Visit note: school supplier, four-wheel Arduino smart car kit

The customer sells robotics kits to secondary schools. They want a car that pupils build, wire and program themselves, and will take 1,000 kits a year. Our works cost should stay near 45 euros.

What the schools need:

- Pupils of 12 and up put it together in three hours with hand tools and no soldering.
- Schools own Uno R3 controllers (68.6 x 53.3 mm, standard hole pattern). One of these must fit in place of ours.
- They also stock 18650 cells, 18.4 x 65 mm. The car runs at 7.4 V nominal, draws about 8 W in use and must last 2 hours on a charge.
- It charges with the cells in place, from USB-C or micro-USB. Overnight (12 hours) on a computer's port must be enough.
- Pupils will put cells in backwards and drop coins on them. Neither may cause a short.
- It follows a 20 mm black tape line on a white floor, and obeys a phone and the schools' 38 kHz infrared remotes.
- It notices a wall from 50 mm to 2 m ahead of its nose. Standing still, it looks at least 80 degrees to each side, and sweeps from one side to the other in half a second.
- It drives at 0.5 m/s or more on the flat, even when the cells are nearly empty, and climbs a 1 in 10 ramp.
- The practice maze has lanes 300 mm wide, and the car must turn round in one.
- Wired and ready to run, it goes in a shelf bay 270 mm long, 170 mm wide and 210 mm high. Small children carry several at once, so 750 g at most.
- Pupils push plugs in from above while it stands on its wheels: allow 20 N in the middle.

It is used in dry classrooms at 10 to 35 °C. Schools keep kits for years and take them apart every term, so parts have to come off again.

**Design reasoning**

**Turning round in 300 mm**

The maze lane decides the layout. With a steered front axle, an 88 mm wheelbase and 30 degrees of lock, the middle of the rear axle runs on a radius of 88 / tan 30 = 152 mm. The path alone is then wider than the lane. So I leave out steering and run the two sides at different speeds, which turns the car roughly about its middle.

That drags the tyres sideways. At the 750 g limit and a friction of 0.8, the drag is 0.8 x 7.4 N x 44 mm = 260 N mm. Over a track of 128.5 mm, each side must push with 2.0 N. One driven wheel a side grips with only 0.8 x 1.84 = 1.5 N and would spin, so all four wheels are driven.

Drag grows with wheelbase, so I keep that short. At 88 mm, 67 mm tyres leave 21 mm between them, enough for an 11 mm deck tab that carries a post. Each motor reaches 53 mm from its axle, and two in line need 106 mm, so the front motors point forward and the rear ones backward.

**Motors and their supply**

I buy 1:48 "TT" gearmotors: 200 rpm unloaded at 6 V, 0.08 N m at stall and about 0.02 N m for good. Speed is π x 67 mm x 200 / 60 = 0.70 m/s. The 1:120 version would give 0.28 m/s and fail. The ramp needs 0.74 N, or 6 mN m a wheel. A turn on the spot needs 2.0 N / 2 x 33.5 mm = 34 mN m, which is above the continuous figure and well below stall. Turns are therefore for seconds, not minutes. A 1.5 A resettable fuse ahead of the motor converter cuts in if a pupil holds all four, and the logic stays on. One held motor draws too little to trip it, yet it turns 0.95 A x 6 V = 5.7 W into heat and can burn a finger. A car that is safe to hold is thus a need missed so far: before release, each motor must get a smaller resettable fuse in its own lead. Its rating has to be found by test, so that it trips at the 0.95 A of a stall but lasts through a turn, which takes 0.4 A or more.

Two 18650 cells in series give the 7.4 V, and 6 V when empty. A bipolar bridge drops about 2 V, which leaves 4 V and 0.47 m/s, too slow. I use MOSFET bridges behind a 6 V step-down converter. They still pass about 5.5 V on an empty pack, or 0.64 m/s. Each 2 A bridge feeds one side, which takes 1.9 A at stall. A separate 5 V, 2 A converter feeds the servo (0.65 A at stall) and the rest (0.2 A).

**Two decks**

On a single deck the controller, cell holder, driver, radio, servo and line sensors would stand in line between the motors. They need 69 + 78 + 43 + 37 + 32 + 32 = 291 mm, more than the shelf bay's length. So the motors, driver, radio and line sensors sit on a lower deck, and the controller, cells and head on an upper one. The driver's upright plugs end 28 mm above the lower deck. Six 40 mm nylon posts leave 12 mm for their wires to bend; 30 mm posts would leave 2 mm.

Both decks are 3 mm plywood, laser-cut. A mould for a plate 229 mm long, spread over 1,000 kits, would take too much of the 45 euros. Acrylic needs no tool either, but cracks from its screw holes. The head's four panels come from the same sheet. Glue would hold them for good, and their 3 mm edges are too thin for screws, so six M2 screws go through them into two aluminium blocks, 6 x 6 x 12 mm, in the lower corners. Hubs and tyres are moulded, because each small tool makes four pieces a kit.

The small ribs in a hub that grip the shaft are pressed flat at the first fitting, so a wheel that is only pushed on and refitted every term would work loose. A tapping screw through each hub therefore bites 4.7 mm into the end of the shaft, and I buy gearmotors with a hole there.

With a hand pressing 20 N, each wheel carries (7.4 + 20) / 4 = 7 N. Its middle lies 15.8 mm out from the start of the shaft's flats: 110 N mm on about 10.5 mm³ is 10 MPa, doubled by the notch there, in acetal that yields at about 60. The same load stands 37.7 mm out from the motor mount. That is 264 N mm. Slots and screw holes leave 8 mm of wood in the 19 mm under the mount, so the deck sees 22 MPa. Three-ply birch bears about 60 MPa along its face grain but some 10 across it, so the drawing must still set that grain across the car. The mount also stands 20.6 mm along the car from the axle; what those 144 N mm add has yet to be worked out. The mount is a block sawn from 5 x 19 mm aluminium bar, since it has to hold two M3 threads in its foot. Two tenons in the deck set the wheel's direction: 0.15 mm of play over 19 mm is 0.45 degrees.

**Seeing**

A sonar turned by a micro servo covers ahead and both sides; three fixed sonars would need three more pins and leave gaps between their narrow beams. The sonar is blind for its first 20 mm, so I set its face 29.5 mm behind the car's foremost point. An obstacle at 50 mm from the nose is then at 80 mm. The servo should turn 90 degrees each way, at 600 degrees a second. A 20 g head some 20 mm from its axis has about 8 x 10⁻⁶ kg m². Reaching full speed in 0.05 s takes 0.002 N m, against 0.08 N m for good.

The line sensors stand 16 mm apart. On a 20 mm line an outer one sees black once the car is 6 mm off, and the middle one loses it at 10 mm, so there is no blind gap. Their optics hang 13.3 mm above the floor. Lower would read better, but the ramp already rises 8 mm beneath them before the front wheels climb.

**Cells, leads and building**

The cells snap into a moulded cradle on the charger board. A transistor blocks each cell if it is reversed, and a 3 A resettable fuse sits in the link between them. Ribs stand higher than the contacts, so a coin lying across the end touches plastic.

Eighteen leads to the driver, line sensors and servo go down a 24 mm opening behind the head; radio and power leads use a slot at the front edge of the cell holder. The sonar's four wires arch high, which gives the head slack to turn.

Pupils bolt the motors to their mounts and the mounts to the lower deck, then fit driver, sensors and radio, plug in the lower ends of their leads, and add posts and wheels, with a screw in each wheel. They fill the upper deck separately, screw it on with the leads drawn up through its openings, screw the head together and fit it, plug in the other ends and put the cells in last. Boards and motor leads come soldered. The power lead has a keyed plug at the charger board, so its driver end is clamped while the lower deck is open. For service, the upper deck lifts off after six screws, once its leads are off. The sonar pulls out of the head, whose panels come apart after six more.

**Check against the brief**

- Building in three hours: to be tested, with the head's screws counted in.
- Uno R3: met, on three screws. A slot takes its fourth hole, but there an M3 cap head fouls the socket, so that screw stays out.
- 7.4 V: met. Two hours: 2.6 Ah x 7.4 V / 8 W = 2.4 h; the 8 W is an estimate, to be tested.
- Charging in place: met, with both inlets. Overnight: 19 Wh at 2.5 W and 85% is about 9 h; to be tested.
- Reversed cell and coin: guarded as above; to be tested.
- Line: to be tested. At 13.3 mm the optics work near the end of their 15 mm range.
- Phone and remote: met with a Bluetooth module and a 38 kHz receiver.
- Wall at 50 mm to 2 m: met by the sonar's rated range of 20 mm to 4 m, since the wall is then 80 mm to 2.03 m from its face.
- Looking aside: not shown. The horn fits in steps of 18 degrees, so at worst one side keeps 81 degrees, if the servo reaches its full 90. That travel must be measured, and a wider servo chosen if it falls short. The sweep is met: 160 / 600 = 0.27 s, and 0.05 s to start and stop.
- Speed: met, 0.64 m/s unloaded on an empty pack. At 0.5 m/s the motors still push with 1.9 N, a quarter of the weight; rolling takes far less.
- Ramp: met, 6 of 20 mN m.
- Lane: open. The car needs 256 mm about its middle, but the pivot moves toward the heavier axle, and 22 mm rearward fills the lane. The axle loads must be worked out, and weight moved if need be.
- Shelf bay: met, 241 x 154 x 184 mm, the height over the sonar's wires.
- Mass: met, 645 g.
- 20 N: met for the shafts, but not yet for the lower deck, as above; the upper deck sees 9 MPa (545 N mm on 61 mm³) and needs the same grain.
- 10 to 35 °C: the driver has no heat sink; to be tested at 35 °C.
- Coming apart: met for the head and the wheels, with their screws, but not yet for the sonar. The nibs that grip it flatten like the hubs' ribs, so it needs screws too; they aren't in the model yet. The cable ties on the radio and motors are cut and replaced.
- Cost: not costed; parts, moulds and labour must be priced before release. Sheet parts without tools and bought gearmotors serve it.

I accept two weak spots. There are no encoders, so a straight run depends on matched motors, and the gearboxes are unsealed. The high sonar wires can catch on things and need a guide. The model doesn't yet have this, the sonar's screws or the fuses in the motors' own leads; all are due before release.

design.py (build123d, millimetres) builds the pieces and their assembly, and ends with product, the parts list, where each made piece names the folder of its shop programs. Its other words: bodies: what moves as one, the first standing still; joins: how the copies of a body hold; joints: a tree, each at 0 in the pose drawn; flexible: thin and springy; couples: gears, screws, belts and cables; rolls: how it runs on the floor; cables: drawn only; order: each copy with the way it comes from, and how far; show: about six seconds of the product at work; along: threaded on before the wire is fixed; in_place: wound, tied or threaded where it sits; yearly: how many are made in a year; spec: the ratings, loads, sizes and flows of such a product; drives: what moves each axis. Part 1 of 2:

FILE: design.py
"""Four-wheel Arduino smart car kit: two plywood decks, four gearmotors and a panning sonar head.

The nose points to -y, and the robot's left is +x.
"""
import math

from build123d import *


# Stock and standard holes
ply = 3
pcb = 1.6
m3_clear = 3.4
m3_board_hole = 3.2
m2_clear = 2.4

# Decks
deck_length = 229
deck_width = 100
nose_r = 75
wheel_bay = 167
corner_r = 1.5
tab_span = 137
tab_width = 11
nose_hole_d = 5
nose_hole_pitch = 8
nose_hole_count = 7
nose_hole_y = -102
corner_post = (52, 88)
middle_post_x = 54.5
cable_hole_d = 24
cable_hole_y = -43
rear_slot = (22, 14)
rear_slot_at = (21, 45)
spare_hole_upper = (25, -26)
spare_holes_lower = [(-9, -62.5), (9, -62.5)]
score_width = 0.15
score_depth = 0.3
score_line = [(-10, -34.5), (-35, -34.5), (-36.5, -33), (-36.5, -21), (-39, -18.5), (-39, 17), (-36.5, 19.5),
              (-36.5, 22), (33, 22), (33, -34.5), (10, -34.5)]  # marks the controller's place

# Posts
post_af = 5.5
deck_gap = 40
board_post_length = 10
post_thread = 8

# Wheels
wheel_d = 67
wheel_width = 25.5
wheelbase = 88
wheel_inner_x = 51.5
rim_d = 52
rim_wall = 1.8
bead_width = 3
band_rise = 1  # keeps the tyre's beads apart
spoke_count = 5
spoke_thickness = 2
spoke_root_width = 11
spoke_tip_width = 5
spoke_disc_d = 18
spoke_rib = (1.2, 5)
boss_d = 9
boss_proud = 2
boss_core_d = 5.8
boss_web = 1.8
crush_rib = (0.8, 0.1)  # four in the hub's seat: diameter, and what the shaft presses flat
draft = 1
tyre_wall = 2.6
tyre_stretch = 1.1
tyre_width = 25
crown_r = 27
shoulder_r = 2.5
crown_seam = (0.6, 0.25)  # width and depth of the line round the tread's middle
tread_count = 25
tread_depth = 0.85
tread_length = 5.4
tread_rows = [(3.5, 5, 0, 2), (10.4, 5.8, 3, 0)]  # distance from the middle, width, degrees ahead, skew

# Gearmotor, 1:48 "TT" type; its frame has the output shaft on x and the motor toward -y
motor_x = 38.5
axle_rise = 12
gearbox_width = 18.8
gearbox_height = 22.4
gearbox_end = 11.2
gearbox_shoulder = -25.6
gearbox_wall = 1.2
gearbox_corner_r = 4.5
neck_end = -37
neck_width = 17.2
gearbox_bolt_y = -20.6
gearbox_bolt_pitch = 17.5
case_screw_y = -23.6
case_screw_d = 1.6
case_screw_length = 12
case_screw_seat = (2.8, 1.8)  # diameter and depth
corner_dimple = (8.4, 8.6)
hook_y = -33
shaft_d = 5.4
shaft_af = 3.7
shaft_length = 37
shaft_bore = (1.7, 6)  # in its outer end, for the wheel's screw: diameter and depth
can_d = 20
can_af = 15
can_front = -24.5
can_length = 20
cap_length = 5.5
cap_groove = (2.4, 0.9)
can_notch = (4, 1.5)
spindle_d = 2
spindle_tip = -53
terminal_at = (-10, -47, 6)
strap_thickness = 0.8
strap_width = 9
strap_eye = (12, 8.8)
strap_ring = 15  # height of the ring round the eye
cap_boss = (8.4, 1.6)  # diameter and height
cap_slot = (-2.6, 0.9)  # across the boss: place and width
motor_tie_y = -40.4
motor_tie_band = (3.6, 1.1)
motor_tie_lock = (4.2, 5.4, 5)  # out from the band, along the motor, high
motor_tie_tail = 1
lead_z = 3.6  # the leads lie on the strap, above and below the tie's lock
gear_module = 0.5
gear_stages = [(8, 24), (9, 36), (15, 30), (15, 30)]  # teeth of driver and driven, from the motor on
gear_shift = 0.3
gear_backlash = 0.12
gear_play = 0.1

# Motor mount, cut from 5 x 19.05 bar; a tenon at each end of its foot sets the wheel's direction
mount_thickness = 5
mount_width = 19.05
mount_height = 2 * axle_rise
mount_seat = 14.6  # between the tenons
tenon_height = 2.6
tenon_lead = 0.4
tenon_play = (0.15, 0.3)  # across and along the mount; the wheel's toe stays within half a degree
mount_screw_pitch = 8
mount_hole_d = 3.3
mount_thread = 6
mount_drill_depth = 8

# Micro servo; its frame has the output on z and the lugs' underside at z = 0
pan_y = -78
servo_body = (12.2, 23)
servo_play = 0.4
servo_notch = (4.6, 1.5)  # in the deck's window, for the servo's lead: width and depth
servo_offset = 5.5
servo_below = 16
servo_above = 6.8
servo_boss_top = 10.8
servo_collar = (6.8, 0.3)
servo_lug_span = 32.2
servo_lug_thickness = 2.5
servo_hole_pitch = 28
spline_d = 4.8
spline_teeth = 20
spline_top = 14.2
horn_hub_d = 7
horn_span = 32
horn_thickness = 1.5
horn_screw_x = 11.5
horn_hole_d = 1.2
horn_screw_clear = 1.8

# Head
head_rise = 11.7
head_width = 52
head_height = 35
head_depth = 16
head_corner_r = 3
face_y = -89
base_fingers = 5
cheek_fingers = [(7.4, 12), (16.6, 21.2)]
cheek_ear = (24.6, 31)
cheek_ear_proud = 2
cheek_top_depth = 6
finger_play = 0.3
eye_pitch = 26
eye_height = 20.2
eye_nibs = 3  # in each opening; they grip the sonar's can, so that it can be pulled out again
eye_nib = (0.8, 0.1)  # width of the tip, and what the can presses flat
hub_lobe_r = 6  # round the horn's hub
block_size = (6, 12, 6)  # one in each lower corner; M2 screws hold the panels to it
block_taps = (7, 10)  # the cheek's and the base's threads, from the block's front
block_blind = (4, 5)  # the face's: depth of thread and drill

# Sonar, HC-SR04
sonar_board = (45, 20)
sonar_can_d = 16
sonar_can_length = 12
sonar_mouth_d = 12.8
sonar_proud = 7.5
sonar_crystal = (8, 4.5)  # lies against the back of the head's face
sonar_crystal_z = -7
sonar_plug_rise = 8

# Headers and jumper wires, 2.54 pitch with 0.64 square pins
pitch = 2.54
pin_side = 0.64
pin_grip = 0.02
pin_length = 6
pin_tail = 3
pin_hole_d = 1
header_height = 2.5
header_setback = 1.5
socket_height = 8.5
plug_side = 2.5
plug_length = 14
wire_d = 1.3
power_wire_d = 1.6

# Controller and shield, in the Uno R3's own coordinates
uno_origin = (30.7, 23.3)
uno_edge = [(66.04, 2.54), (68.58, 5.08), (68.58, 38.1), (66.04, 40.64), (66.04, 51.82), (64.52, 53.34)]
uno_width = 53.34
uno_holes = [(13.97, 2.54), (66.04, 7.62), (66.04, 35.56),
             (13.97, 50.8)]  # the last stands further from its socket, to pass a screw head
uno_hole_shift = 1.27  # the deck has a slot there, which takes the R3's own hole as well
uno_strips = {"high": (18.8, 50.8, 10), "low": (45.72, 50.8, 8), "power": (27.94, 2.54, 8), "analogue": (50.8, 2.54, 6)}
shield_corner = (13.2, -3)
digital_block = (24.5, 33.02, 16)  # first column, signal row, columns; D0 is the last column
analogue_block = (30.48, 15.24, 6)  # first column, ground row, columns; A0 is the first column
radio_header = (19.6, -0.8, 4)
shield_terminal = (17.2, 7)
terminal_pitch = 5
terminal_mouth = (3.6, 3.4)  # ahead of the pins, above the board

# Motor driver, with the usual module's outline and holes
driver_side = 43
driver_hole_pitch = 37
driver_header = (1.6, -17, 6)
driver_jumper = (-5.9, -5.6, 2)
driver_inlet = (-7.6, -17.6)
driver_outlet = (17.6, -7)

# Line sensors; the frame's origin is the screw hole
line_pitch = 16
line_width = 14
line_ends = (-24, 8)
line_spacer = 2
line_header_y = 5.5
trimmer_at = (-3.2, -8)
trimmer_body = (6.6, 7, 4.8)
trimmer_pins = [(-pitch, 0), (0, -pitch), (pitch, 0)]
optic_y = -20.8
optic_body = (10.2, 5.8, 5.2)
optic_stand = 3.2
optic_pins = [(2.75, 1.27), (2.75, -1.27), (-2.75, 1.27), (-2.75, -1.27)]  # anode, cathode, collector, emitter, seen from the lenses
optic_spare_x = 5.3  # empty holes for a wider optical pair

# Infrared receiver
ir_at = (32.3, -67)
ir_board = (15, 19)
ir_holes = [(-5.2, -6.7), (5.2, -6.7)]
ir_header_y = 7
ir_eye_y = 3
ir_eye = (6.6, 3.4, 7.4)
ir_eye_stand = 2.3
ir_relief = (9, 7)  # window in the deck for the soldered leads

# Radio module
radio_y = 86
radio_board = (16, 37, 1.2)
tie_band = (2.5, 1)
tie_slot = (3, 3.5)

# Cell holder
cell_d = 18.4
cell_length = 65
cell_cap = (8, 0.3)  # the flat plus pole
cell_crimp = (3.2, 0.6, 0.25)  # from the plus end, radius, depth
cell_pitch = 19.8
holder_y = 62.5
cradle_length = 77.4
cradle_width = 41.6
cradle_wall = 1.6
cradle_heights = (21.5, 15.5, 11.5)  # end walls, long walls, and the dip in these
cradle_dip = (46, 57)
cradle_grooves = 5
cradle_rib = 1
cell_stop_gap = 0.35  # from a cell's end to the ribs beside its contact; they stop it before the leaf yields
cell_stop_height = 18.5  # above the contacts, so that nothing laid across can bridge them
lip_x = 30  # four lips snap over the cells
lip_width = 2.5
lip_overlap = 0.5  # with the cell against the middle wall
lip_levels = (12.9, 14.5, 14.9)  # root, and the tip's lower and upper edge
lip_window = (4, 2.6)  # in the floor, for the steel that forms the lip's underside
pole_sign = (7, 1.5, 0.4)  # + and - in each bay's floor: length, width, depth
pole_sign_x = 26
cradle_screw_x = 20
cradle_screw_d = 2.2
cradle_boss = (4.4, 5.2, 7)  # diameter, height of its cylinder and of its tip
cradle_pilot = (1.7, 5.6)
contact_thickness = 0.3
contact_width = 9
contact_tail = 1.5
contact_height = 17
contact_r = 1.2
contact_bends = (90, 75, 40)
contact_flat = 0.9
contact_lip = 1.5
contact_press = 0.6  # about 4 N on each end of a cell
contact_gap = 0.05  # to the end wall, which backs the leaf
contact_slot = 0.7
contact_hole_d = 1.7
standoff_d = 6
standoff_spigot = (4.2, 1.4)
standoff_spots = [(x, y) for x in (-27, 27) for y in (-5, 15)]
charger_length = 78

# Pack socket and plug, Molex Pico-Lock 2.0 with two poles; the frame's origin is the socket's middle, and its mouth faces -y
pack_socket_at = (-34.3, 2)
pack_socket_body = (8, 2)  # width and height
pack_socket_ends = (-4.2, 3.4)
pack_pitch = 2
pack_plug_width = 4.4
pack_plug_ends = (-7.2, 1.4)

# Levels and places that follow from the sizes above
axle_z = wheel_d / 2
lower_top = axle_z - axle_rise
lower_z = lower_top - ply
upper_z = lower_top + deck_gap
upper_top = upper_z + ply
head_z = upper_top + head_rise
hub_parting = wheel_width - bead_width
shaft_in_hub = motor_x + shaft_length / 2 - wheel_inner_x
gear_centres = gear_module * sum(gear_stages[-1]) / 2
gear_room = gearbox_width / 2 - gearbox_wall
cap_end = can_front - can_length - cap_length
strap_x = neck_width / 2 + strap_thickness
mount_x = gearbox_width / 2 + mount_thickness / 2
sonar_y = face_y - sonar_proud + sonar_can_length
cell_z = cradle_wall + cell_d / 2
lip_tip_y = cradle_rib / 2 - 0.1 + cell_d - lip_overlap
contact_x = cradle_length / 2 - cradle_wall - contact_gap - contact_thickness / 2
sonar_pin_back = pitch / 2
block_x = head_width / 2 - ply - block_size[0] / 2
block_screw_z = ply + block_size[2] / 2
sides = (-1, 1)
wheels = {"front right": (-1, -1), "front left": (1, -1), "rear right": (-1, 1), "rear left": (1, 1)}
post_spots = [(s * x, y) for s in sides
              for x, y in ((corner_post[0], -corner_post[1]), (middle_post_x, 0), corner_post)]
mount_spots = [(sx * (motor_x - mount_x), sy * (wheelbase / 2 - gearbox_bolt_y)) for sx, sy in wheels.values()]
mount_screw_spots = [(x, y + s * mount_screw_pitch / 2) for x, y in mount_spots for s in sides]
tenon_length = (mount_width - mount_seat) / 2
tenon_ys = [s * (mount_seat + tenon_length) / 2 for s in sides]
case_screw_spots = [(case_screw_y, s * gearbox_bolt_pitch / 2) for s in sides]
driver_spots = [(sx * driver_hole_pitch / 2, sy * driver_hole_pitch / 2) for sx in sides for sy in sides]
uno_spots = [(uno_origin[0] - u, uno_origin[1] - v) for u, v in uno_holes]
holder_spots = [(-x, holder_y + y) for x, y in standoff_spots]
line_spots = [(k * line_pitch, nose_hole_y) for k in (-1, 0, 1)]
servo_spots = [(0, pan_y + servo_offset + s * servo_hole_pitch / 2) for s in sides]
ir_spots = [(ir_at[0] + x, ir_at[1] + y) for x, y in ir_holes]
contact_spots = [(sx * contact_x, sy * cell_pitch / 2) for sy in sides for sx in sides]
cradle_screw_spots = [(s * cradle_screw_x, 0) for s in sides]
optic_spots = [(x, optic_y - y) for x, y in optic_pins]  # the pair hangs under its board, so its two rows change places
optic_spare_spots = [(0, optic_y - pitch / 2), *[(sx * optic_spare_x, optic_y + sy * pitch / 2) for sx in sides for sy in sides]]
line_header = (-1.5 * pitch, line_header_y, 4)
ir_header = (-pitch, ir_header_y, 3)
ir_eye_pins = [(k * pitch, ir_eye_y) for k in (-1, 0, 1)]
ON_FLOOR = (Align.CENTER, Align.CENTER, Align.MIN)
HANGING = (Align.CENTER, Align.CENTER, Align.MAX)


def pin_spots(x, y, count, rows=1):
    """The pins of a header, row by row from its first pin."""
    return [(x + k * pitch, y + row * pitch) for row in range(rows) for k in range(count)]


def fingers(width, count):
    """From and to of the fingers of a box joint that begins and ends with a gap."""
    step = width / (2 * count + 1)
    return [(-width / 2 + (2 * k + 1) * step, -width / 2 + (2 * k + 2) * step) for k in range(count)]


# ---------------------------------------------------------------- plywood

def deck_outline():
    """Both decks: arched ends, a waist between the wheels, and a tab for each middle post."""
    with BuildSketch() as outline:
        with Locations((0, deck_length / 2 - nose_r), (0, nose_r - deck_length / 2)):
            Circle(nose_r)
        Rectangle(3 * nose_r, wheel_bay, mode=Mode.SUBTRACT)
        Rectangle(deck_width, wheel_bay)
        fillet(outline.vertices().filter_by(lambda v: abs(v.X) > deck_width / 2 + 1), corner_r)
        SlotOverall(tab_span, tab_width)
        with Locations(*post_spots):
            Circle(m3_clear / 2, mode=Mode.SUBTRACT)
    return outline.sketch


def nose_holes():
    return [((k - (nose_hole_count - 1) / 2) * nose_hole_pitch, nose_hole_y) for k in range(nose_hole_count)]


def make_lower_deck():
    with BuildPart() as deck:
        extrude(deck_outline(), amount=ply)
        with Locations(*[spot for spot in nose_holes() if spot not in line_spots]):
            Hole(nose_hole_d / 2)
        with Locations(*spare_holes_lower):
            Hole(m3_clear / 2)
        with Locations(*line_spots, *driver_spots):
            Hole(m3_clear / 2)
        with Locations(*mount_screw_spots):
            Hole(m3_board_hole / 2)
        with Locations(*[(x, y + along) for x, y in mount_spots for along in tenon_ys]):  # for the mounts' tenons
            Box(mount_thickness + tenon_play[0], tenon_length + tenon_play[1], ply, align=ON_FLOOR, mode=Mode.SUBTRACT)
        with Locations(*[(s * (radio_board[0] + tie_slot[0]) / 2, radio_y) for s in sides]):  # for the radio's tie
            Box(*tie_slot, ply, align=ON_FLOOR, mode=Mode.SUBTRACT)
    return deck.part


def make_upper_deck():
    with BuildPart() as deck:
        extrude(deck_outline(), amount=ply)
        with Locations(*nose_holes()):
            Hole(nose_hole_d / 2)
        with Locations((0, cable_hole_y)):
            Hole(cable_hole_d / 2)
        with Locations(spare_hole_upper, *uno_spots[:3], *holder_spots):
            Hole(m3_clear / 2)
        with Locations(*ir_spots):
            Hole(m2_clear / 2)
        with BuildSketch():
            with Locations(rear_slot_at):
                SlotOverall(*rear_slot)
            with Locations((0, pan_y + servo_offset)):
                Rectangle(servo_body[0] + servo_play, servo_body[1] + servo_play)
                SlotCenterToCenter(servo_hole_pitch, m2_clear, rotation=90)  # the screws' holes open into the window
                Rectangle(servo_notch[0], servo_body[1] / 2 + servo_notch[1], align=(Align.CENTER, Align.MAX))
            with Locations((uno_spots[3][0] - uno_hole_shift / 2, uno_spots[3][1])):
                SlotCenterToCenter(uno_hole_shift, m3_clear)
            with Locations((ir_at[0], ir_at[1] + (ir_header_y + ir_eye_y) / 2)):
                RectangleRounded(*ir_relief, 1.5)
        extrude(amount=ply, mode=Mode.SUBTRACT)
        with BuildSketch(Plane.XY.offset(ply)):
            with BuildLine():
                Polyline(*score_line)
                offset(amount=score_width / 2)
            make_face()
        extrude(amount=-score_depth, mode=Mode.SUBTRACT)
    return deck.part


def make_head_face():
    with BuildPart() as face:
        with BuildSketch() as outline:
            Rectangle(head_width, head_height, align=(Align.CENTER, Align.MIN))
            fillet(outline.vertices().group_by(Axis.Y)[-1], head_corner_r)
            for start, end in fingers(head_width, base_fingers):
                with Locations(((start + end) / 2, ply / 2)):
                    Rectangle(end - start + finger_play, ply, mode=Mode.SUBTRACT)
            for start, end in (*cheek_fingers, cheek_ear):
                with Locations(*[(s * (head_width - ply) / 2, (start + end) / 2) for s in sides]):
                    Rectangle(ply, end - start + finger_play, mode=Mode.SUBTRACT)
            with Locations(*[(s * block_x, block_screw_z) for s in sides]):
                Circle(m2_clear / 2, mode=Mode.SUBTRACT)
            with Locations(*[(s * eye_pitch / 2, eye_height) for s in sides]):
                Circle((sonar_can_d + finger_play) / 2, mode=Mode.SUBTRACT)
                with PolarLocations(sonar_can_d / 2 - eye_nib[1], eye_nibs, start_angle=90):
                    Polygon((0, -eye_nib[0] / 2), (0.5, -eye_nib[0]), (0.5, eye_nib[0]), (0, eye_nib[0] / 2), align=None)
        extrude(amount=ply)
    return face.part


def make_head_cheek():
    """x runs back from the front of the face, y up."""
    third = (head_depth - ply) / 3
    with BuildPart() as cheek:
        with BuildSketch():
            Polygon((ply, 0), (head_depth, 0), (head_depth, 2 * ply), (cheek_top_depth, cheek_ear[1]), (ply, cheek_ear[1]), align=None)
            for start, end in (*cheek_fingers, cheek_ear):
                with Locations((ply / 2, (start + end) / 2)):
                    Rectangle(ply, end - start)
            with BuildLine():
                SagittaArc((0, cheek_ear[0]), (0, cheek_ear[1]), cheek_ear_proud)
                Line((0, cheek_ear[1]), (0, cheek_ear[0]))
            make_face()
            with Locations((ply + third / 2, ply / 2), (head_depth - third / 2, ply / 2)):
                Rectangle(third + finger_play, ply, mode=Mode.SUBTRACT)
            with Locations((ply + block_taps[0], block_screw_z)):
                Circle(m2_clear / 2, mode=Mode.SUBTRACT)
        extrude(amount=ply)
    return cheek.part


def make_head_base():
    """The origin lies on the pan axis."""
    front, third = face_y - pan_y, (head_depth - ply) / 3
    with BuildPart() as base:
        with BuildSketch():
            with Locations((0, front + (ply + head_depth) / 2)):
                Rectangle(head_width - 2 * ply, head_depth - ply)
            with Locations((0, front + ply + third / 2), (0, front + head_depth - third / 2)):
                Rectangle(head_width, third)
            for start, end in fingers(head_width, base_fingers):
                with Locations(((start + end) / 2, front + ply / 2)):
                    Rectangle(end - start, ply)
            Circle(hub_lobe_r)
        extrude(amount=ply)
        Hole((horn_hub_d + finger_play) / 2)
        with Locations(*[(s * horn_screw_x, 0) for s in sides]):  # the screws clamp the wood and bite in the horn
            Hole(horn_screw_clear / 2)
        with Locations(*[(s * block_x, front + ply + block_taps[1]) for s in sides]):
            Hole(m2_clear / 2)
    return base.part


# ---------------------------------------------------------------- wheels and motor mounts

def shaft_section():
    """The TT gearmotor's shaft end: 5.4 round, 3.7 across two flats."""
    with BuildSketch() as section:
        Circle(shaft_d / 2)
        Rectangle(shaft_af, 2 * shaft_d, mode=Mode.INTERSECT)
    return section.sketch


def make_wheel_hub():
    """z runs outward from the wheel's inner face."""
    slope = math.tan(math.radians(draft))
    seat, bore, band = rim_d / 2, rim_d / 2 - rim_wall, rim_d / 2 + band_rise
    spoke_top = hub_parting + spoke_thickness
    with BuildPart() as ribs:
        with BuildSketch(Plane.XY.offset(hub_parting)):
            with PolarLocations((bore + boss_d / 2) / 2, spoke_count):
                Rectangle(bore - boss_d / 2 + 1.6, spoke_rib[0] + 0.1)
        extrude(amount=-spoke_rib[1], taper=draft)
        with Locations((0, 0, -boss_proud)):
            Cone(boss_d / 2, boss_d / 2 + (hub_parting + boss_proud) * slope, hub_parting + boss_proud, align=ON_FLOOR)
    with BuildPart() as hub:
        with BuildSketch(Plane.XZ):
            Polygon((bore + hub_parting * slope, 0), (seat - 0.3, 0), (seat - bead_width * slope, 0.3), (seat, bead_width),
                    (band - 0.7, bead_width), (band - hub_parting * slope, bead_width + 0.7), (band, hub_parting),
                    (seat, hub_parting), (seat - bead_width * slope, wheel_width - 0.3), (seat - 0.3, wheel_width),
                    (bore + 0.4, wheel_width), (bore, hub_parting), align=None)
        revolve(axis=Axis.Z)
        with BuildSketch(Plane.XY.offset(hub_parting)):
            Circle(spoke_disc_d / 2)
            with PolarLocations(0, spoke_count):
                Polygon((0, -spoke_root_width / 2), (bore + 0.8, -spoke_tip_width / 2), (bore + 0.8, spoke_tip_width / 2),
                        (0, spoke_root_width / 2), align=None)
        extrude(amount=spoke_thickness, taper=3 * draft)
        add(ribs.part)
        fillet(hub.edges(Select.NEW), 0.4)
        with Locations((0, 0, spoke_top)):
            Cone(boss_d / 2 + 0.4, boss_d / 2 + 0.2, 0.8, align=ON_FLOOR)
        core_depth = wheel_width - shaft_in_hub - boss_web
        with Locations((0, 0, wheel_width)):
            Cone(boss_core_d / 2, boss_core_d / 2 + core_depth * slope, core_depth, align=HANGING, mode=Mode.SUBTRACT)
        extrude(Pos(0, 0, -boss_proud) * shaft_section(), amount=boss_proud + shaft_in_hub, mode=Mode.SUBTRACT)
        mouth = hub.faces().sort_by(Axis.Z)[0].inner_wires()[0]
        chamfer(mouth.edges(), 0.5)
        with BuildSketch(Plane.XY.offset(1 - boss_proud)):
            rib_d, crush = crush_rib
            with GridLocations(shaft_af + rib_d - 2 * crush, shaft_af / 2, 2, 2):
                Circle(rib_d / 2)
        extrude(amount=boss_proud + shaft_in_hub - 1)
        Hole(m2_clear / 2)  # through the web, for the screw into the shaft
    return hub.part


def tyre_section(width, top, corner=0.0):
    """A crowned section from the axis out to the radius top, about the tyre's middle plane."""
    with BuildSketch(Plane.XZ) as section:
        with Locations((top - crown_r, 0)):
            Circle(crown_r)
        Rectangle(wheel_d, width, align=(Align.MIN, Align.CENTER), mode=Mode.INTERSECT)
        if corner:
            fillet(section.vertices().filter_by(lambda v: v.X > 1 and abs(v.Y) > 1), corner)
    return section.sketch


def make_tyre():
    """A hollow shell with two beads, and four rows of pockets in its tread; the origin lies in its middle plane."""
    with BuildPart() as pockets:
        for z, width, ahead, skew in tread_rows:
            normal = Vector(math.sqrt(crown_r ** 2 - z ** 2), 0, z).normalized()
            floor = Plane(Vector(wheel_d / 2 - crown_r, 0, 0) + normal * (crown_r - tread_depth), (0, 1, 0), normal)
            with BuildSketch(Plane(Rot(0, 0, ahead) * floor.location)):
                Polygon(((-tread_length - skew) / 2, -width / 2), ((tread_length - skew) / 2, -width / 2),
                        ((tread_length + skew) / 2, width / 2), ((skew - tread_length) / 2, width / 2), align=None)
            extrude(amount=2 * tread_depth)
        mirror(about=Plane.XY)
    with BuildPart() as tyre:
        revolve(tyre_section(tyre_width, wheel_d / 2, shoulder_r), axis=Axis.Z)
        revolve(tyre_section(tyre_width - 2 * tyre_wall, wheel_d / 2 - tyre_wall, 0.8), axis=Axis.Z, mode=Mode.SUBTRACT)
        Hole((rim_d - tyre_stretch) / 2)
        with BuildSketch(Plane.XZ):
            width, depth = crown_seam
            Polygon((wheel_d / 2 - depth, 0), (wheel_d / 2 + depth, -width), (wheel_d / 2 + depth, width), align=None)
        revolve(axis=Axis.Z, mode=Mode.SUBTRACT)
        with PolarLocations(0, tread_count):
            add(pockets.part, mode=Mode.SUBTRACT)
    return tyre.part


def make_motor_mount():
    """Stands on the deck at z = 0, with its thickness along x."""
    with BuildPart() as mount:
        Box(mount_thickness, mount_width, mount_height, align=ON_FLOOR)
        with Locations(*[(0, y) for y in tenon_ys]):
            Box(mount_thickness, tenon_length, tenon_height, align=HANGING)
        chamfer(mount.edges().filter_by(Axis.Y).group_by(Axis.Z)[0], tenon_lead)
        with Locations(Plane.YZ):
            with Locations(*[(0, axle_rise + s * gearbox_bolt_pitch / 2) for s in sides]):
                Hole(mount_hole_d / 2)
        with Locations(*[(0, s * mount_screw_pitch / 2) for s in sides]):
            Cylinder(1.5, mount_thread, align=ON_FLOOR, mode=Mode.SUBTRACT)
            Cylinder(1.25, mount_drill_depth, align=ON_FLOOR, mode=Mode.SUBTRACT)
    return mount.part


def make_head_block():
    """Stands on the head's base at z = 0, with its front at y = 0; one shape serves both corners."""
    width, length, height = block_size
    with BuildPart() as block:
        Box(width, length, height, align=(Align.CENTER, Align.MIN, Align.MIN))
        with Locations((0, block_taps[1])):
            Hole(1)
        with Locations(Plane.YZ), Locations((block_taps[0], height / 2)):
            Hole(1)
        with Locations(Plane.XZ), Locations((0, height / 2)):
            Cylinder(1, block_blind[0], align=HANGING, mode=Mode.SUBTRACT)
            Cylinder(0.8, block_blind[1], align=HANGING, mode=Mode.SUBTRACT)
    return block.part


# ---------------------------------------------------------------- gearmotor (one bought unit)

def across_y(y):
    """A plane square to the motor's spindle, looking toward the end cap."""
    return Plane.XZ.offset(-y)


def can_section(more=0.0):
    with BuildSketch() as section:
        Circle(can_d / 2 + more)
        Rectangle(can_af + 2 * more, 2 * can_d, mode=Mode.INTERSECT)
    return section.sketch


def gear_section(teeth, driven):
    """Involute teeth. A pinion on the pin has a tooth toward +y; a gear on the output's axis has a gap toward -y.
    Each flank is three straight lines."""
    angle, shift = math.radians(20), -gear_shift if driven else gear_shift
    involute = lambda a: math.tan(a) - a
    r = gear_module * teeth / 2
    radii = [r + gear_module * (shift + k) for k in (-1.25, -0.3, 0.35, 0.9)]
    thick = (math.pi / 2 + 2 * shift * math.tan(angle) - gear_backlash / gear_module) / teeth + involute(angle)
    flank = [(q, thick - involute(math.acos(min(r * math.cos(angle) / q, 1)))) for q in radii]
    tooth = [(q, -a) for q, a in flank] + flank[::-1]
    with BuildSketch() as section:
        Polygon(*[(q * math.cos(a + k * math.tau / teeth), q * math.sin(a + k * math.tau / teeth))
                  for k in range(teeth) for q, a in tooth], align=None)
    return section.sketch


def gear_at(x, teeth, driven, on_pin):
    return Plane.YZ.offset(x) * Rot(0, 0, 0 if on_pin else 180 + 180 / teeth) * gear_section(teeth, driven)


def round_at(x, d, y=0):
    with BuildSketch(Plane.YZ.offset(x)) as section:
        with Locations((y, 0)):
            Circle(d / 2)
    return section.sketch


def gearbox_half(side):
    """One of the two shells; side 1 faces the wheel and carries the locating pip."""
    length, middle = gearbox_end - gearbox_shoulder, (gearbox_end + gearbox_shoulder) / 2
    bolts = [(gearbox_bolt_y, s * gearbox_bolt_pitch / 2) for s in sides]
    with BuildPart() as half:
        with BuildSketch(Plane.YZ) as outline:
            with Locations((middle, 0)):
                Rectangle(length, gearbox_height)
            fillet(outline.vertices().group_by(Axis.X)[-1], gearbox_corner_r)
        extrude(amount=gearbox_width / 2, both=True)
        chamfer(half.faces().filter_by(Axis.X).edges(), 0.4)
        with BuildSketch(across_y(gearbox_shoulder)):
            Circle(gearbox_height / 2 - 0.1)
            Rectangle(neck_width, gearbox_height, mode=Mode.INTERSECT)
        extrude(amount=gearbox_shoulder - neck_end)
        with Locations((0, gearbox_end + 2.5, 0)):
            Box(2.6, 5, 5)
        with Locations((0, hook_y, 0)):
            Box(neck_width + 3.6, 2.4, 4.6)
        with BuildSketch(Plane.YZ) as room:
            with Locations((middle + gearbox_wall / 2, 0)):
                Rectangle(length - 3 * gearbox_wall, gearbox_height - 2 * gearbox_wall)
            fillet(room.vertices().group_by(Axis.X)[-1], gearbox_corner_r - gearbox_wall)
            with Locations(*bolts):
                Circle(2.3, mode=Mode.SUBTRACT)
            with Locations(*[(gearbox_bolt_y - 2, z) for _, z in bolts]):
                Rectangle(4, 4.6, mode=Mode.SUBTRACT)
        extrude(amount=gear_room, both=True, mode=Mode.SUBTRACT)
        extrude(across_y(can_front) * can_section(), amount=can_length, mode=Mode.SUBTRACT)
        with BuildSketch(across_y(can_front)):
            Circle(3)
        extrude(amount=-2, mode=Mode.SUBTRACT)
        with Locations(Plane.YZ):
            Hole(shaft_d / 2 + gear_play)
            with Locations(*bolts):
                Hole(1.55)
            with Locations((gearbox_end + 2.8, 0)):
                Hole(1)
            with Locations(*case_screw_spots):
                Hole(case_screw_d / 2)
        if side > 0:
            extrude(round_at(gearbox_width / 2, 4, -gear_centres), amount=1.8)
            with Locations(Plane.YZ.offset(gearbox_width / 2)), Locations(*case_screw_spots):
                Cylinder(case_screw_seat[0] / 2, case_screw_seat[1], align=HANGING, mode=Mode.SUBTRACT)
        else:
            with Locations(Plane.YZ.offset(-gearbox_width / 2)), Locations(*[(corner_dimple[0], s * corner_dimple[1]) for s in sides]):
                Cylinder(0.8, gearbox_wall / 2, align=ON_FLOOR, mode=Mode.SUBTRACT)
        with BuildSketch(Plane.YZ):
            with Locations((-gear_centres, 0)):
                Circle(spindle_d / 2)
        extrude(amount=gear_room + 0.7, both=True, mode=Mode.SUBTRACT)
        split(bisect_by=Plane.YZ, keep=Keep.TOP if side > 0 else Keep.BOTTOM)
    return half.part


def make_gearbox_outer_shell():
    return gearbox_half(1)


def make_gearbox_inner_shell():
    return gearbox_half(-1)


def make_case_screw():
    return pan_screw(case_screw_d, case_screw_length, 2.6, 1.2)


def make_motor_can():
    """The steel can with its two ferrite magnets and its front bush."""
    with BuildPart() as can:
        extrude(across_y(can_front) * can_section(), amount=can_length)
        extrude(across_y(can_front - 0.5) * can_section(-0.5), amount=can_length, mode=Mode.SUBTRACT)
        with BuildSketch(across_y(can_front - 3)):
            add(can_section(-0.2))
            Circle(6.6, mode=Mode.SUBTRACT)
            Rectangle(can_d, 7, mode=Mode.SUBTRACT)
        extrude(amount=12)
        with BuildSketch(across_y(can_front)):
            Circle(3)
        extrude(amount=-1.5)
        with Locations((0, can_front - can_length, 0)):  # where it is staked to the end cap
            Box(can_notch[0], 2 * can_notch[1], 2 * can_d, mode=Mode.SUBTRACT)
        with Locations(across_y(0)):
            Cylinder(spindle_d / 2 + 0.03, -2 * spindle_tip, mode=Mode.SUBTRACT)
    return can.part


def make_motor_end_cap():
    """The brush cap with its rear bush and its two solder lugs."""
    with BuildPart() as cap:
        extrude(across_y(cap_end + cap_length) * can_section(), amount=cap_length)
        fillet(cap.faces().sort_by(Axis.Y)[0].edges(), 1.5)
        extrude(across_y(cap_end + cap_length) * can_section(-1.5), amount=cap_length - 1.5, mode=Mode.SUBTRACT)
        with Locations(*[(0, cap_end, s * can_d / 2) for s in sides]):
            Box(cap_groove[0], 2 * cap_length, 2 * cap_groove[1], mode=Mode.SUBTRACT)
        with BuildSketch(across_y(cap_end)):
            Circle(cap_boss[0] / 2)
            with Locations((cap_slot[0], 0)):
                Rectangle(cap_slot[1], cap_boss[0] / 2 + 0.8, mode=Mode.SUBTRACT)
        extrude(amount=cap_boss[1])
        with Locations(*[(terminal_at[0] + 1.5, terminal_at[1], s * terminal_at[2]) for s in sides]):
            Box(3, 2, 0.5)
        with Locations(across_y(0)):
            Cylinder(spindle_d / 2 + 0.03, -2 * spindle_tip, mode=Mode.SUBTRACT)
    return cap.part


def make_motor_strap():
    """Hooks onto both sides of the neck and holds the motor in."""
    start, inner_r = hook_y + 2.7, 2.8
    with BuildPart() as strap:
        with BuildSketch() as outer:
            with Locations((0, start)):
                Rectangle(neck_width + 2 * strap_thickness, start - cap_end + strap_thickness, align=(Align.CENTER, Align.MAX))
            fillet(outer.vertices().group_by(Axis.Y)[0], inner_r + strap_thickness)
        extrude(amount=can_d / 2, both=True)
        with BuildSketch() as inner:
            with Locations((0, start)):
                Rectangle(neck_width, start - cap_end, align=(Align.CENTER, Align.MAX))
            fillet(inner.vertices().group_by(Axis.Y)[0], inner_r)
        extrude(amount=can_d / 2, both=True, mode=Mode.SUBTRACT)
        with BuildSketch(across_y(0)):
            Rectangle(can_d, strap_width)
            Ellipse(neck_width / 2 - 0.1, strap_ring / 2)
            Ellipse(strap_eye[0] / 2, strap_eye[1] / 2, mode=Mode.SUBTRACT)
        extrude(amount=-spindle_tip, mode=Mode.INTERSECT)
        with Locations((0, hook_y, 0)):
            Box(2 * can_d, 2.4, 4.8, mode=Mode.SUBTRACT)
    return strap.part


def make_motor_tie():
    """Drawn tight round the can, the strap and the two leads; its lock lies on the inner side, with the tail cut short."""
    (width, thickness), lead_x = motor_tie_band, -strap_x - wire_d
    on_strap, on_lead = (strap_x, strap_width / 2), (lead_x, lead_z + wire_d / 2)
    with BuildSketch() as bundle:
        with BuildLine():
            Line((strap_x, 0), on_strap)
            over = TangentArc((0, can_d / 2), on_strap, tangent=(1, 0))
            TangentArc(over @ 0, on_lead, tangent=(-1, 0))
            Line(on_lead, (lead_x, 0))
            mirror(about=Plane.XZ)
        make_face()
    with BuildPart() as tie:
        with BuildSketch(across_y(motor_tie_y)):
            add(bundle.sketch)
            offset(amount=thickness)
            add(bundle.sketch, mode=Mode.SUBTRACT)
        extrude(amount=width / 2, both=True)
        out, along, high = motor_tie_lock
        with BuildSketch(Plane.YZ.offset(lead_x - thickness / 2)):
            with Locations((motor_tie_y, 0)):
                RectangleRounded(along, high, 0.8)
        extrude(amount=-out)
        with Locations((lead_x - thickness / 2 - out, motor_tie_y, 0)):
            Box(2 * motor_tie_tail, width, thickness)
    return tie.part


def make_motor_rotor():
    """Spindle, three-pole armature, commutator and pinion."""
    teeth = gear_stages[0][0]
    mesh_y = -gear_centres - gear_module * gear_stages[0][1] / 2
    with BuildPart() as rotor:
        with BuildSketch(across_y(mesh_y)):
            Circle(spindle_d / 2)
        extrude(amount=mesh_y - spindle_tip)
        with BuildSketch(across_y(can_front - 0.5 - gear_play)):
            Circle(1.8)
        extrude(amount=can_front - cap_end - 2 - 2 * gear_play)
        with BuildSketch(across_y(can_front - 4)):
            Circle(6.25)
            with PolarLocations(5, 3):
                Rectangle(4, 1.6, mode=Mode.SUBTRACT)
        extrude(amount=10)
        with BuildSketch(across_y(cap_end + 7)):
            Circle(2.4)
        extrude(amount=4)
        extrude(across_y(mesh_y + 1) * Rot(0, 0, 180 + 180 / teeth) * gear_section(teeth, True), amount=4.5)
    return rotor.part


def make_crown_gear():
    """Turns the drive through 90 degrees; runs on the pin."""
    teeth, r = gear_stages[0][1], gear_module * gear_stages[0][1] / 2
    with BuildPart() as gear:
        extrude(gear_at(gear_play - gear_room, gear_stages[1][0], False, True), amount=4)
        extrude(round_at(-4.2, 2 * r + 1.4), amount=1.7)
        extrude(round_at(-2.5, 3.8), amount=5.3)
        with BuildSketch(Plane.YZ.offset(-2.5)):
            with PolarLocations(r + 0.1, teeth):
                Rectangle(1.1, 0.75)
        extrude(amount=0.8, taper=17)
        with Locations(Plane.YZ):
            Hole(spindle_d / 2 + 0.04)
    return gear.part


def make_second_gear():
    """Runs free on the output shaft."""
    with BuildPart() as gear:
        extrude(gear_at(gear_play - gear_room, gear_stages[1][1], True, False), amount=3)
        extrude(round_at(-5.2, shaft_d + 1), amount=7.8)
        extrude(gear_at(2.6, gear_stages[2][0], False, False), amount=2.7)
        with Locations(Plane.YZ):
            Hole(shaft_d / 2 + 0.05)
    return gear.part


def make_third_gear():
    """Runs on the pin beside the crown gear."""
    with BuildPart() as gear:
        extrude(gear_at(2.8 + gear_play, gear_stages[2][1], True, True), amount=2)
        extrude(gear_at(4.9, gear_stages[3][0], False, True), amount=gear_room - gear_play - 4.9)
        with Locations(Plane.YZ):
            Hole(spindle_d / 2 + 0.04)
    return gear.part


def make_gear_pin():
    with BuildPart() as pin:
        extrude(round_at(0, spindle_d), amount=gear_room + 0.7, both=True)
    return pin.part


def make_output_shaft():
    with BuildPart() as shaft:
        extrude(Plane.YZ * Rot(0, 0, 90) * shaft_section(), amount=shaft_length / 2, both=True)
        chamfer(shaft.faces().filter_by(Axis.X).edges(), 0.4)
        extrude(round_at(0, shaft_d), amount=gearbox_width / 2 + 0.6, both=True)
        extrude(gear_at(5.3 + gear_play, gear_stages[3][1], True, False), amount=gear_room - 5.3 - 2 * gear_play)
        with Locations(Plane.YZ.offset(shaft_length / 2)):
            Cylinder(shaft_bore[0] / 2, shaft_bore[1], align=HANGING, mode=Mode.SUBTRACT)
    return shaft.part


# ---------------------------------------------------------------- servo and sonar (bought units)

def spline_section():
    """The 4.8 mm output spline of a 9 g servo."""
    radii = spline_d / 2, spline_d / 2 - 0.25
    with BuildSketch() as section:
        Polygon(*[(radii[k % 2] * math.cos(k * math.pi / spline_teeth), radii[k % 2] * math.sin(k * math.pi / spline_teeth))
                  for k in range(2 * spline_teeth)], align=None)
    return section.sketch


def make_servo_case():
    width, length = servo_body
    with BuildPart() as case:
        with BuildSketch(Plane.XY.offset(-servo_below)):
            with Locations((0, servo_offset)):
                RectangleRounded(width, length, 0.6)
        extrude(amount=servo_below + servo_above)
        with BuildSketch():
            with Locations((0, servo_offset)):
                RectangleRounded(width - 0.2, servo_lug_span, 0.6)
            for s in sides:
                with Locations((0, servo_offset + s * servo_hole_pitch / 2)):
                    Circle(1.1, mode=Mode.SUBTRACT)
                    with Locations((0, s * 1.5)):
                        Rectangle(1.1, 3, mode=Mode.SUBTRACT)
        extrude(amount=servo_lug_thickness)
        with BuildSketch(Plane.XY.offset(servo_above)):
            Circle(5.7)
            with Locations((0, 5)):
                SlotOverall(7.6, 5.4, rotation=90)
        extrude(amount=servo_boss_top - servo_above - servo_collar[1])
        with Locations((0, 0, servo_boss_top)):
            Cylinder(servo_collar[0] / 2, servo_collar[1], align=HANGING)
        with BuildSketch(Plane.XY.offset(4 - servo_below)):  # seam of the bottom cover
            with Locations((0, servo_offset)):
                Rectangle(width + 1, length + 1)
                RectangleRounded(width - 0.4, length - 0.4, 0.4, mode=Mode.SUBTRACT)
        extrude(amount=0.3, mode=Mode.SUBTRACT)
        with Locations((0, 0, servo_above)):
            Cylinder(spline_d / 2 + 0.05, servo_boss_top, align=ON_FLOOR, mode=Mode.SUBTRACT)
            Cylinder(4.6, 2.6, align=ON_FLOOR, mode=Mode.SUBTRACT)
    return case.part


def make_servo_output():
    with BuildPart() as output:
        with Locations((0, 0, servo_above + 0.05)):
            Cylinder(4.4, 2.5, align=ON_FLOOR)
            Cylinder(spline_d / 2, servo_boss_top - servo_above, align=ON_FLOOR)
        extrude(Pos(0, 0, servo_boss_top) * spline_section(), amount=spline_top - servo_boss_top)
        with Locations((0, 0, spline_top)):
            Cylinder(1, 4.5, align=HANGING, mode=Mode.SUBTRACT)
    return output.part


def make_servo_horn():
    """In the servo's frame: the arms lie on the head's base, and the hub passes down through it."""
    arm_z = head_rise + ply
    with BuildPart() as horn:
        with BuildSketch(Plane.XY.offset(arm_z)):
            Polygon((2 - horn_span / 2, -2), (0, -3.3), (horn_span / 2 - 2, -2), (horn_span / 2 - 2, 2), (0, 3.3),
                    (2 - horn_span / 2, 2), align=None)
            with Locations(*[(s * (horn_span / 2 - 2), 0) for s in sides]):
                Circle(2)
            with Locations(*[(s * x, 0) for s in sides for x in (6.5, 9, horn_screw_x, 14)]):
                Circle(horn_hole_d / 2, mode=Mode.SUBTRACT)
        extrude(amount=horn_thickness)
        with Locations((0, 0, servo_boss_top + 0.6)):
            Cylinder(horn_hub_d / 2, arm_z + horn_thickness - servo_boss_top - 0.6, align=ON_FLOOR)
        extrude(Pos(0, 0, servo_boss_top) * spline_section(), amount=spline_top - servo_boss_top, mode=Mode.SUBTRACT)
        Hole(1.1)
        with Locations((0, 0, spline_top + 1)):
            Cylinder(2.3, 2, align=ON_FLOOR, mode=Mode.SUBTRACT)
    return horn.part


def make_sonar_board():
    """The origin lies on its front face, between the cans; its pins point up."""
    with BuildPart() as board:
        with BuildSketch(Plane.XZ):
            RectangleRounded(*sonar_board, 1)
            with GridLocations(sonar_board[0] - 3.6, sonar_board[1] - 3.6, 2, 2):
                Circle(0.9, mode=Mode.SUBTRACT)
        extrude(amount=-pcb)
        with Locations((-14, pcb + 0.75, -1), (0, pcb + 0.75, -4), (14, pcb + 0.75, -1)):
            Box(8.6, 1.5, 3.9)
        with BuildSketch(Plane.XZ):
            with Locations((0, sonar_crystal_z)):
                RectangleRounded(*sonar_crystal, 0.8)
        extrude(amount=sonar_y - face_y - ply)
        with Locations((0, pcb + sonar_pin_back, sonar_plug_rise)):
            Box(4 * pitch, pitch, header_height, align=HANGING)
        with Locations(*[((k - 1.5) * pitch, pcb + sonar_pin_back, sonar_plug_rise) for k in range(4)]):
            Box(pin_side, pin_side, pin_length, align=ON_FLOOR)
    return board.part


def make_sonar_can():
    """z runs forward from the sonar's board."""
    outer, mouth = sonar_can_d / 2, sonar_mouth_d / 2
    with BuildPart() as can:
        with BuildSketch(Plane.XZ) as section:
            Polygon((0, 0), (outer, 0), (outer, sonar_can_length), (mouth, sonar_can_length), (mouth, sonar_can_length - 0.5),
                    (outer - 0.6, sonar_can_length - 0.5), (outer - 0.6, 3), (1, 3), (1, 6), (3.6, 7.6), (3.4, 7.9),
                    (0, 6.4), align=None)
            fillet(section.vertices().group_by(Axis.X)[-1].sort_by(Axis.Y)[-1], 0.7)
        revolve(axis=Axis.Z)
    return can.part


def make_sonar_mesh():
    with BuildPart() as mesh:
        with Locations((0, 0, sonar_can_length - 0.5)):
            Cylinder(sonar_can_d / 2 - 0.6, 0.3, align=HANGING)
        with BuildSketch(Plane.XY.offset(sonar_can_length - 1)):
            with Locations(*[(i * 1.2, j * 1.2) for i in range(-4, 5) for j in range(-4, 5) if math.hypot(i, j) < 4.8]):
                Rectangle(0.6, 0.6)
        extrude(amount=1, mode=Mode.SUBTRACT)
    return mesh.part


# ---------------------------------------------------------------- circuit boards (bare)

def bare_board(outline, screws=(), pins=(), screw_d=m3_board_hole, pin_d=pin_hole_d, small_screws=()):
    with BuildPart() as board:
        extrude(outline, amount=pcb)
        for spots, d in ((screws, screw_d), (pins, pin_d), (small_screws, m2_clear)):
            if spots:
                with Locations(*spots):
                    Hole(d / 2)
    return board.part


def strip_pins():
    return [spot for strip in uno_strips.values() for spot in pin_spots(*strip)]


def make_controller_board():
    """Arduino Uno R3 outline, holes and header places."""
    with BuildSketch() as outline:
        Polygon((0, 0), (uno_edge[0][0], 0), *uno_edge, (0, uno_width), align=None)
    return bare_board(outline.sketch, uno_holes, strip_pins())


def make_shield_board():
    u, v = shield_corner
    with BuildSketch() as outline:
        Polygon((u, v), (uno_edge[0][0], v), *uno_edge, (u, uno_width), align=None)
    return bare_board(outline.sketch, uno_holes[1:3], strip_pins() + pin_spots(*digital_block, 3)
                      + pin_spots(*analogue_block, 3) + pin_spots(*radio_header))


def make_driver_board():
    with BuildSketch() as outline:
        RectangleRounded(driver_side, driver_side, 1)
    return bare_board(outline.sketch, driver_spots, pin_spots(*driver_header) + pin_spots(*driver_jumper))


def make_line_sensor_board():
    with BuildSketch() as outline:
        with Locations((0, sum(line_ends) / 2)):
            Rectangle(line_width, line_ends[1] - line_ends[0])
    return bare_board(outline.sketch, [(0, 0)], pin_spots(*line_header) + optic_spots + optic_spare_spots
                      + [(trimmer_at[0] + x, trimmer_at[1] + y) for x, y in trimmer_pins])


def make_receiver_board():
    with BuildSketch() as outline:
        Rectangle(*ir_board)
    return bare_board(outline.sketch, ir_holes, pin_spots(*ir_header) + ir_eye_pins, screw_d=2.2)


def make_charger_board():
    """Its parts face the deck, and the cradle is screwed to its back."""
    with BuildSketch() as outline:
        RectangleRounded(charger_length, cradle_width, 1)
    return bare_board(outline.sketch, standoff_spots, contact_spots, standoff_spigot[0] + 0.2, contact_hole_d, cradle_screw_spots)


# ---------------------------------------------------------------- bought parts on the boards; z = 0 is the board's face

def pin_header(count, rows=1):
    with BuildPart() as header:
        with Locations(*pin_spots(0, 0, count, rows)):
            with Locations((0, 0, -pin_tail)):
                Box(pin_side, pin_side, pin_tail + header_height + pin_length, align=ON_FLOOR)
        with Locations(((count - 1) * pitch / 2, (rows - 1) * pitch / 2)):
            Box(count * pitch, rows * pitch, header_height, align=ON_FLOOR)
    return header.part


def socket_strip(count):
    with BuildPart() as strip:
        with Locations(((count - 1) * pitch / 2, 0)):
            Box(count * pitch, pitch, socket_height, align=ON_FLOOR)
        with Locations(*pin_spots(0, 0, count)):
            Box(pin_side, 0.4, pin_tail, align=HANGING)
            with Locations((0, 0, socket_height)):
                Box(pin_side - pin_grip, pin_side - pin_grip, pin_length + 0.5, align=HANGING, mode=Mode.SUBTRACT)
    return strip.part


def make_angled_pin():
    """One pin of a right-angle header; it points to +y."""
    reach = header_setback + header_height + pin_length
    with BuildPart() as pin:
        with Locations((0, 0, -pin_tail)):
            Box(pin_side, pin_side, pin_tail + (pitch + pin_side) / 2, align=ON_FLOOR)
        with Locations((0, reach / 2, pitch / 2)):
            Box(pin_side, reach, pin_side)
        fillet(pin.edges().filter_by(Axis.X).sort_by_distance((0, -pitch, 2 * pitch))[0], pin_side)
    return pin.part


def angled_header(count):
    """The insulator that holds the pins."""
    with BuildPart() as header:
        with Locations(((count - 1) * pitch / 2, header_setback + header_height / 2)):
            Box(count * pitch, header_height, pitch, align=ON_FLOOR)
        with Locations(*[(x, header_setback, pitch / 2) for x, _ in pin_spots(0, 0, count)]):
            Box(pin_side, 2 * pin_length, pin_side, mode=Mode.SUBTRACT)
    return header.part


def make_pin_strip_10():
    return pin_header(10)


def make_pin_strip_8():
    return pin_header(8)


def make_pin_strip_6():
    return pin_header(6)


def make_pin_strip_4():
    return pin_header(4)


def make_digital_pin_block():
    return pin_header(digital_block[2], 3)


def make_analogue_pin_block():
    return pin_header(analogue_block[2], 3)


def make_socket_strip_10():
    return socket_strip(10)


def make_socket_strip_8():
    return socket_strip(8)


def make_socket_strip_6():
    return socket_strip(6)


def make_angled_header_4():
    return angled_header(4)


def make_angled_header_3():
    return angled_header(3)


def make_regulator_jumper():
    """Two pins with their shorting cap."""
    with BuildPart() as jumper:
        add(pin_header(2))
        with Locations((pitch / 2, 0, header_height)):
            Box(2 * pitch - 0.2, pitch - 0.2, pin_length + 0.3, align=ON_FLOOR)
    return jumper.part


def wire_plug(ways):
    """A crimp housing; its mouth is at z = 0, and its wires leave at the top."""
    with BuildPart() as plug:
        Box(plug_side, plug_side + (ways - 1) * pitch, plug_length, align=ON_FLOOR)
        with GridLocations(0, pitch, 1, ways):
            Box(pin_side - pin_grip, pin_side - pin_grip, pin_length + 0.5, align=ON_FLOOR, mode=Mode.SUBTRACT)
            with Locations((0, 0, plug_length)):
                Box(1.7, 1.7, 3, align=HANGING, mode=Mode.SUBTRACT)
            with Locations((0, -plug_side / 2, 5)):  # window of the latch
                Box(1.4, 0.7, 1.8, mode=Mode.SUBTRACT)
    return plug.part


def make_jumper_plug():
    return wire_plug(1)


def make_servo_plug():
    return wire_plug(3)


def make_pack_socket():
    """Open at the top, with a blade for each pole; the plug slides in between its cheeks."""
    (width, height), (mouth, back) = pack_socket_body, pack_socket_ends
    with BuildPart() as socket:
        with Locations((0, (mouth + back) / 2)):
            Box(width, back - mouth, height, align=ON_FLOOR)
        with Locations((0, (mouth + pack_plug_ends[1]) / 2, 0.2)):
            Box(pack_plug_width - pin_grip, pack_plug_ends[1] - mouth, height, align=ON_FLOOR, mode=Mode.SUBTRACT)
        with Locations(*[(s * pack_pitch / 2, pack_plug_ends[1], height / 2) for s in sides]):
            Box(0.3, 4, 1)
    return socket.part


def make_pack_plug():
    """Its grip is wider on top, so that it goes in one way up only."""
    (width, height), (tail, tip), mouth = pack_socket_body, pack_plug_ends, pack_socket_ends[0]
    with BuildPart() as plug:
        with Locations((0, (tail + tip) / 2, 0.2)):
            Box(pack_plug_width, tip - tail, height, align=ON_FLOOR)
        with Locations((0, (tail + mouth) / 2, height / 2)):
            Box(width, mouth - tail, height / 2 + 0.2, align=ON_FLOOR)
        for s in sides:
            with Locations((s * pack_pitch / 2, tip, height / 2)):
                Box(0.3, 4.4, 1.1, mode=Mode.SUBTRACT)
            with Locations((s * pack_pitch / 2, tail, 0.2 + height / 2)):
                Box(power_wire_d, 4, power_wire_d, mode=Mode.SUBTRACT)
    return plug.part


def make_trimmer():
    with BuildPart() as trimmer:
        Box(*trimmer_body, align=ON_FLOOR)
        chamfer(trimmer.edges().filter_by(Axis.Z), 0.3)
        with BuildSketch(Plane.XY.offset(trimmer_body[2])):
            Circle(1.9)
            Circle(1.6, mode=Mode.SUBTRACT)
            Rectangle(2.6, 0.6)
            Rectangle(0.6, 2.6)
        extrude(amount=-0.8, mode=Mode.SUBTRACT)
        with Locations(*trimmer_pins):
            Cylinder(0.25, pin_tail, align=HANGING)
    return trimmer.part


def make_optical_pair():
    """TCRT5000: an infrared lamp and a phototransistor in one holder, standing on its pegs."""
    length, width, height = optic_body
    with BuildPart() as pair:
        with BuildSketch(Plane.XY.offset(optic_stand)) as outline:
            Rectangle(length, width)
            chamfer(outline.vertices(), 1)
        extrude(amount=height)
        with Locations((0, 0, optic_stand + height)):
            Box(1, width - 1, 1.8, align=ON_FLOOR)
            with Locations(*[(s * optic_pins[0][0], 0) for s in sides]):
                Sphere(1.5)
        with Locations(*[(0, s * 2) for s in sides]):
            Box(1.4, 1, optic_stand, align=ON_FLOOR)
        with Locations(*[(x, y, -pin_tail) for x, y in optic_pins]):
            Box(0.5, 0.5, pin_tail + optic_stand, align=ON_FLOOR)
    return pair.part

def make_infrared_eye():
    """VS1838B in its shield, whose crossed bars lie over the lens."""
    width, depth, height = ir_eye
    middle = ir_eye_stand + height / 2
    with BuildPart() as eye:
        with Locations((0, 0, middle)):
            Box(width, depth, height)
        with BuildSketch(Plane.XZ.offset(depth / 2)):
            with Locations((0, middle + 0.4)):
                Rectangle(width - 1.4, width - 1.4)
                for turn in (45, -45):
                    Rectangle(2 * width, 0.7, rotation=turn, mode=Mode.SUBTRACT)
        extrude(amount=-0.8, mode=Mode.SUBTRACT)
        with Locations(*[(x, 0, -pin_tail) for x, _ in ir_eye_pins]):
            Box(0.5, 0.5, pin_tail + ir_eye_stand, align=ON_FLOOR)
        with Locations((0, depth / 2 - 0.2, 0)):
            Box(width - 2, 0.4, ir_eye_stand, align=ON_FLOOR)
    return eye.part


def make_radio_module():
    """HM-10 on its carrier, lying on its back with four pins toward -y."""
    width, length, thickness = radio_board
    with BuildPart() as radio:
        Box(*radio_board, align=ON_FLOOR)
        with Locations((0, 4, thickness)):
            Box(13, 27, 0.8, align=ON_FLOOR)
            with Locations((0, -4, 0.8)):
                Box(6, 6, 1, align=ON_FLOOR)
        with Locations((0, header_height / 2 - length / 2, thickness)):
            Box(4 * pitch, header_height, pitch, align=ON_FLOOR)
        with Locations(*[((k - 1.5) * pitch, -(length + pin_length) / 2, thickness + pitch / 2) for k in range(4)]):
            Box(pin_side, pin_length, pin_side)
    return radio.part


def make_cable_tie():
    """Drawn tight round the radio and the deck; z = 0 is the deck's top."""
    width, thickness = tie_band
    span, top = radio_board[0], radio_board[2] + 1.8
    with BuildPart() as tie:
        with BuildSketch(Plane.XZ):
            with Locations((0, (top - ply) / 2)):
                RectangleRounded(span + 2 * thickness, top + ply + 2 * thickness, thickness)
                Rectangle(span, top + ply, mode=Mode.SUBTRACT)
        extrude(amount=width / 2, both=True)
        with Locations((4, 0, top)):
            Box(4.5, 4.5, 3.6, align=ON_FLOOR)
    return tie.part


# ---------------------------------------------------------------- cell holder

def lip_steel():
    """The four wedges that come up through the cradle's floor to the undersides of its lips."""
    inner, (root, tip_z, _) = cradle_width / 2 - cradle_wall, lip_levels
    with BuildPart() as steel:
        with BuildSketch(Plane.YZ):
            Polygon((inner + 0.3 - lip_window[1], 0), (inner + 0.3, 0), (inner + 0.15, root), (lip_tip_y, tip_z), align=None)
            mirror(about=Plane.YZ)
        extrude(amount=cradle_length / 2, both=True)
        with BuildSketch(Plane.XZ):
            with GridLocations(2 * lip_x, 0, 2, 1):
                Polygon((-lip_window[0] / 2, 0), (lip_window[0] / 2, 0), (lip_width / 2, tip_z), (-lip_width / 2, tip_z), align=None)
        extrude(amount=cradle_width / 2, both=True, mode=Mode.INTERSECT)
    return steel.part
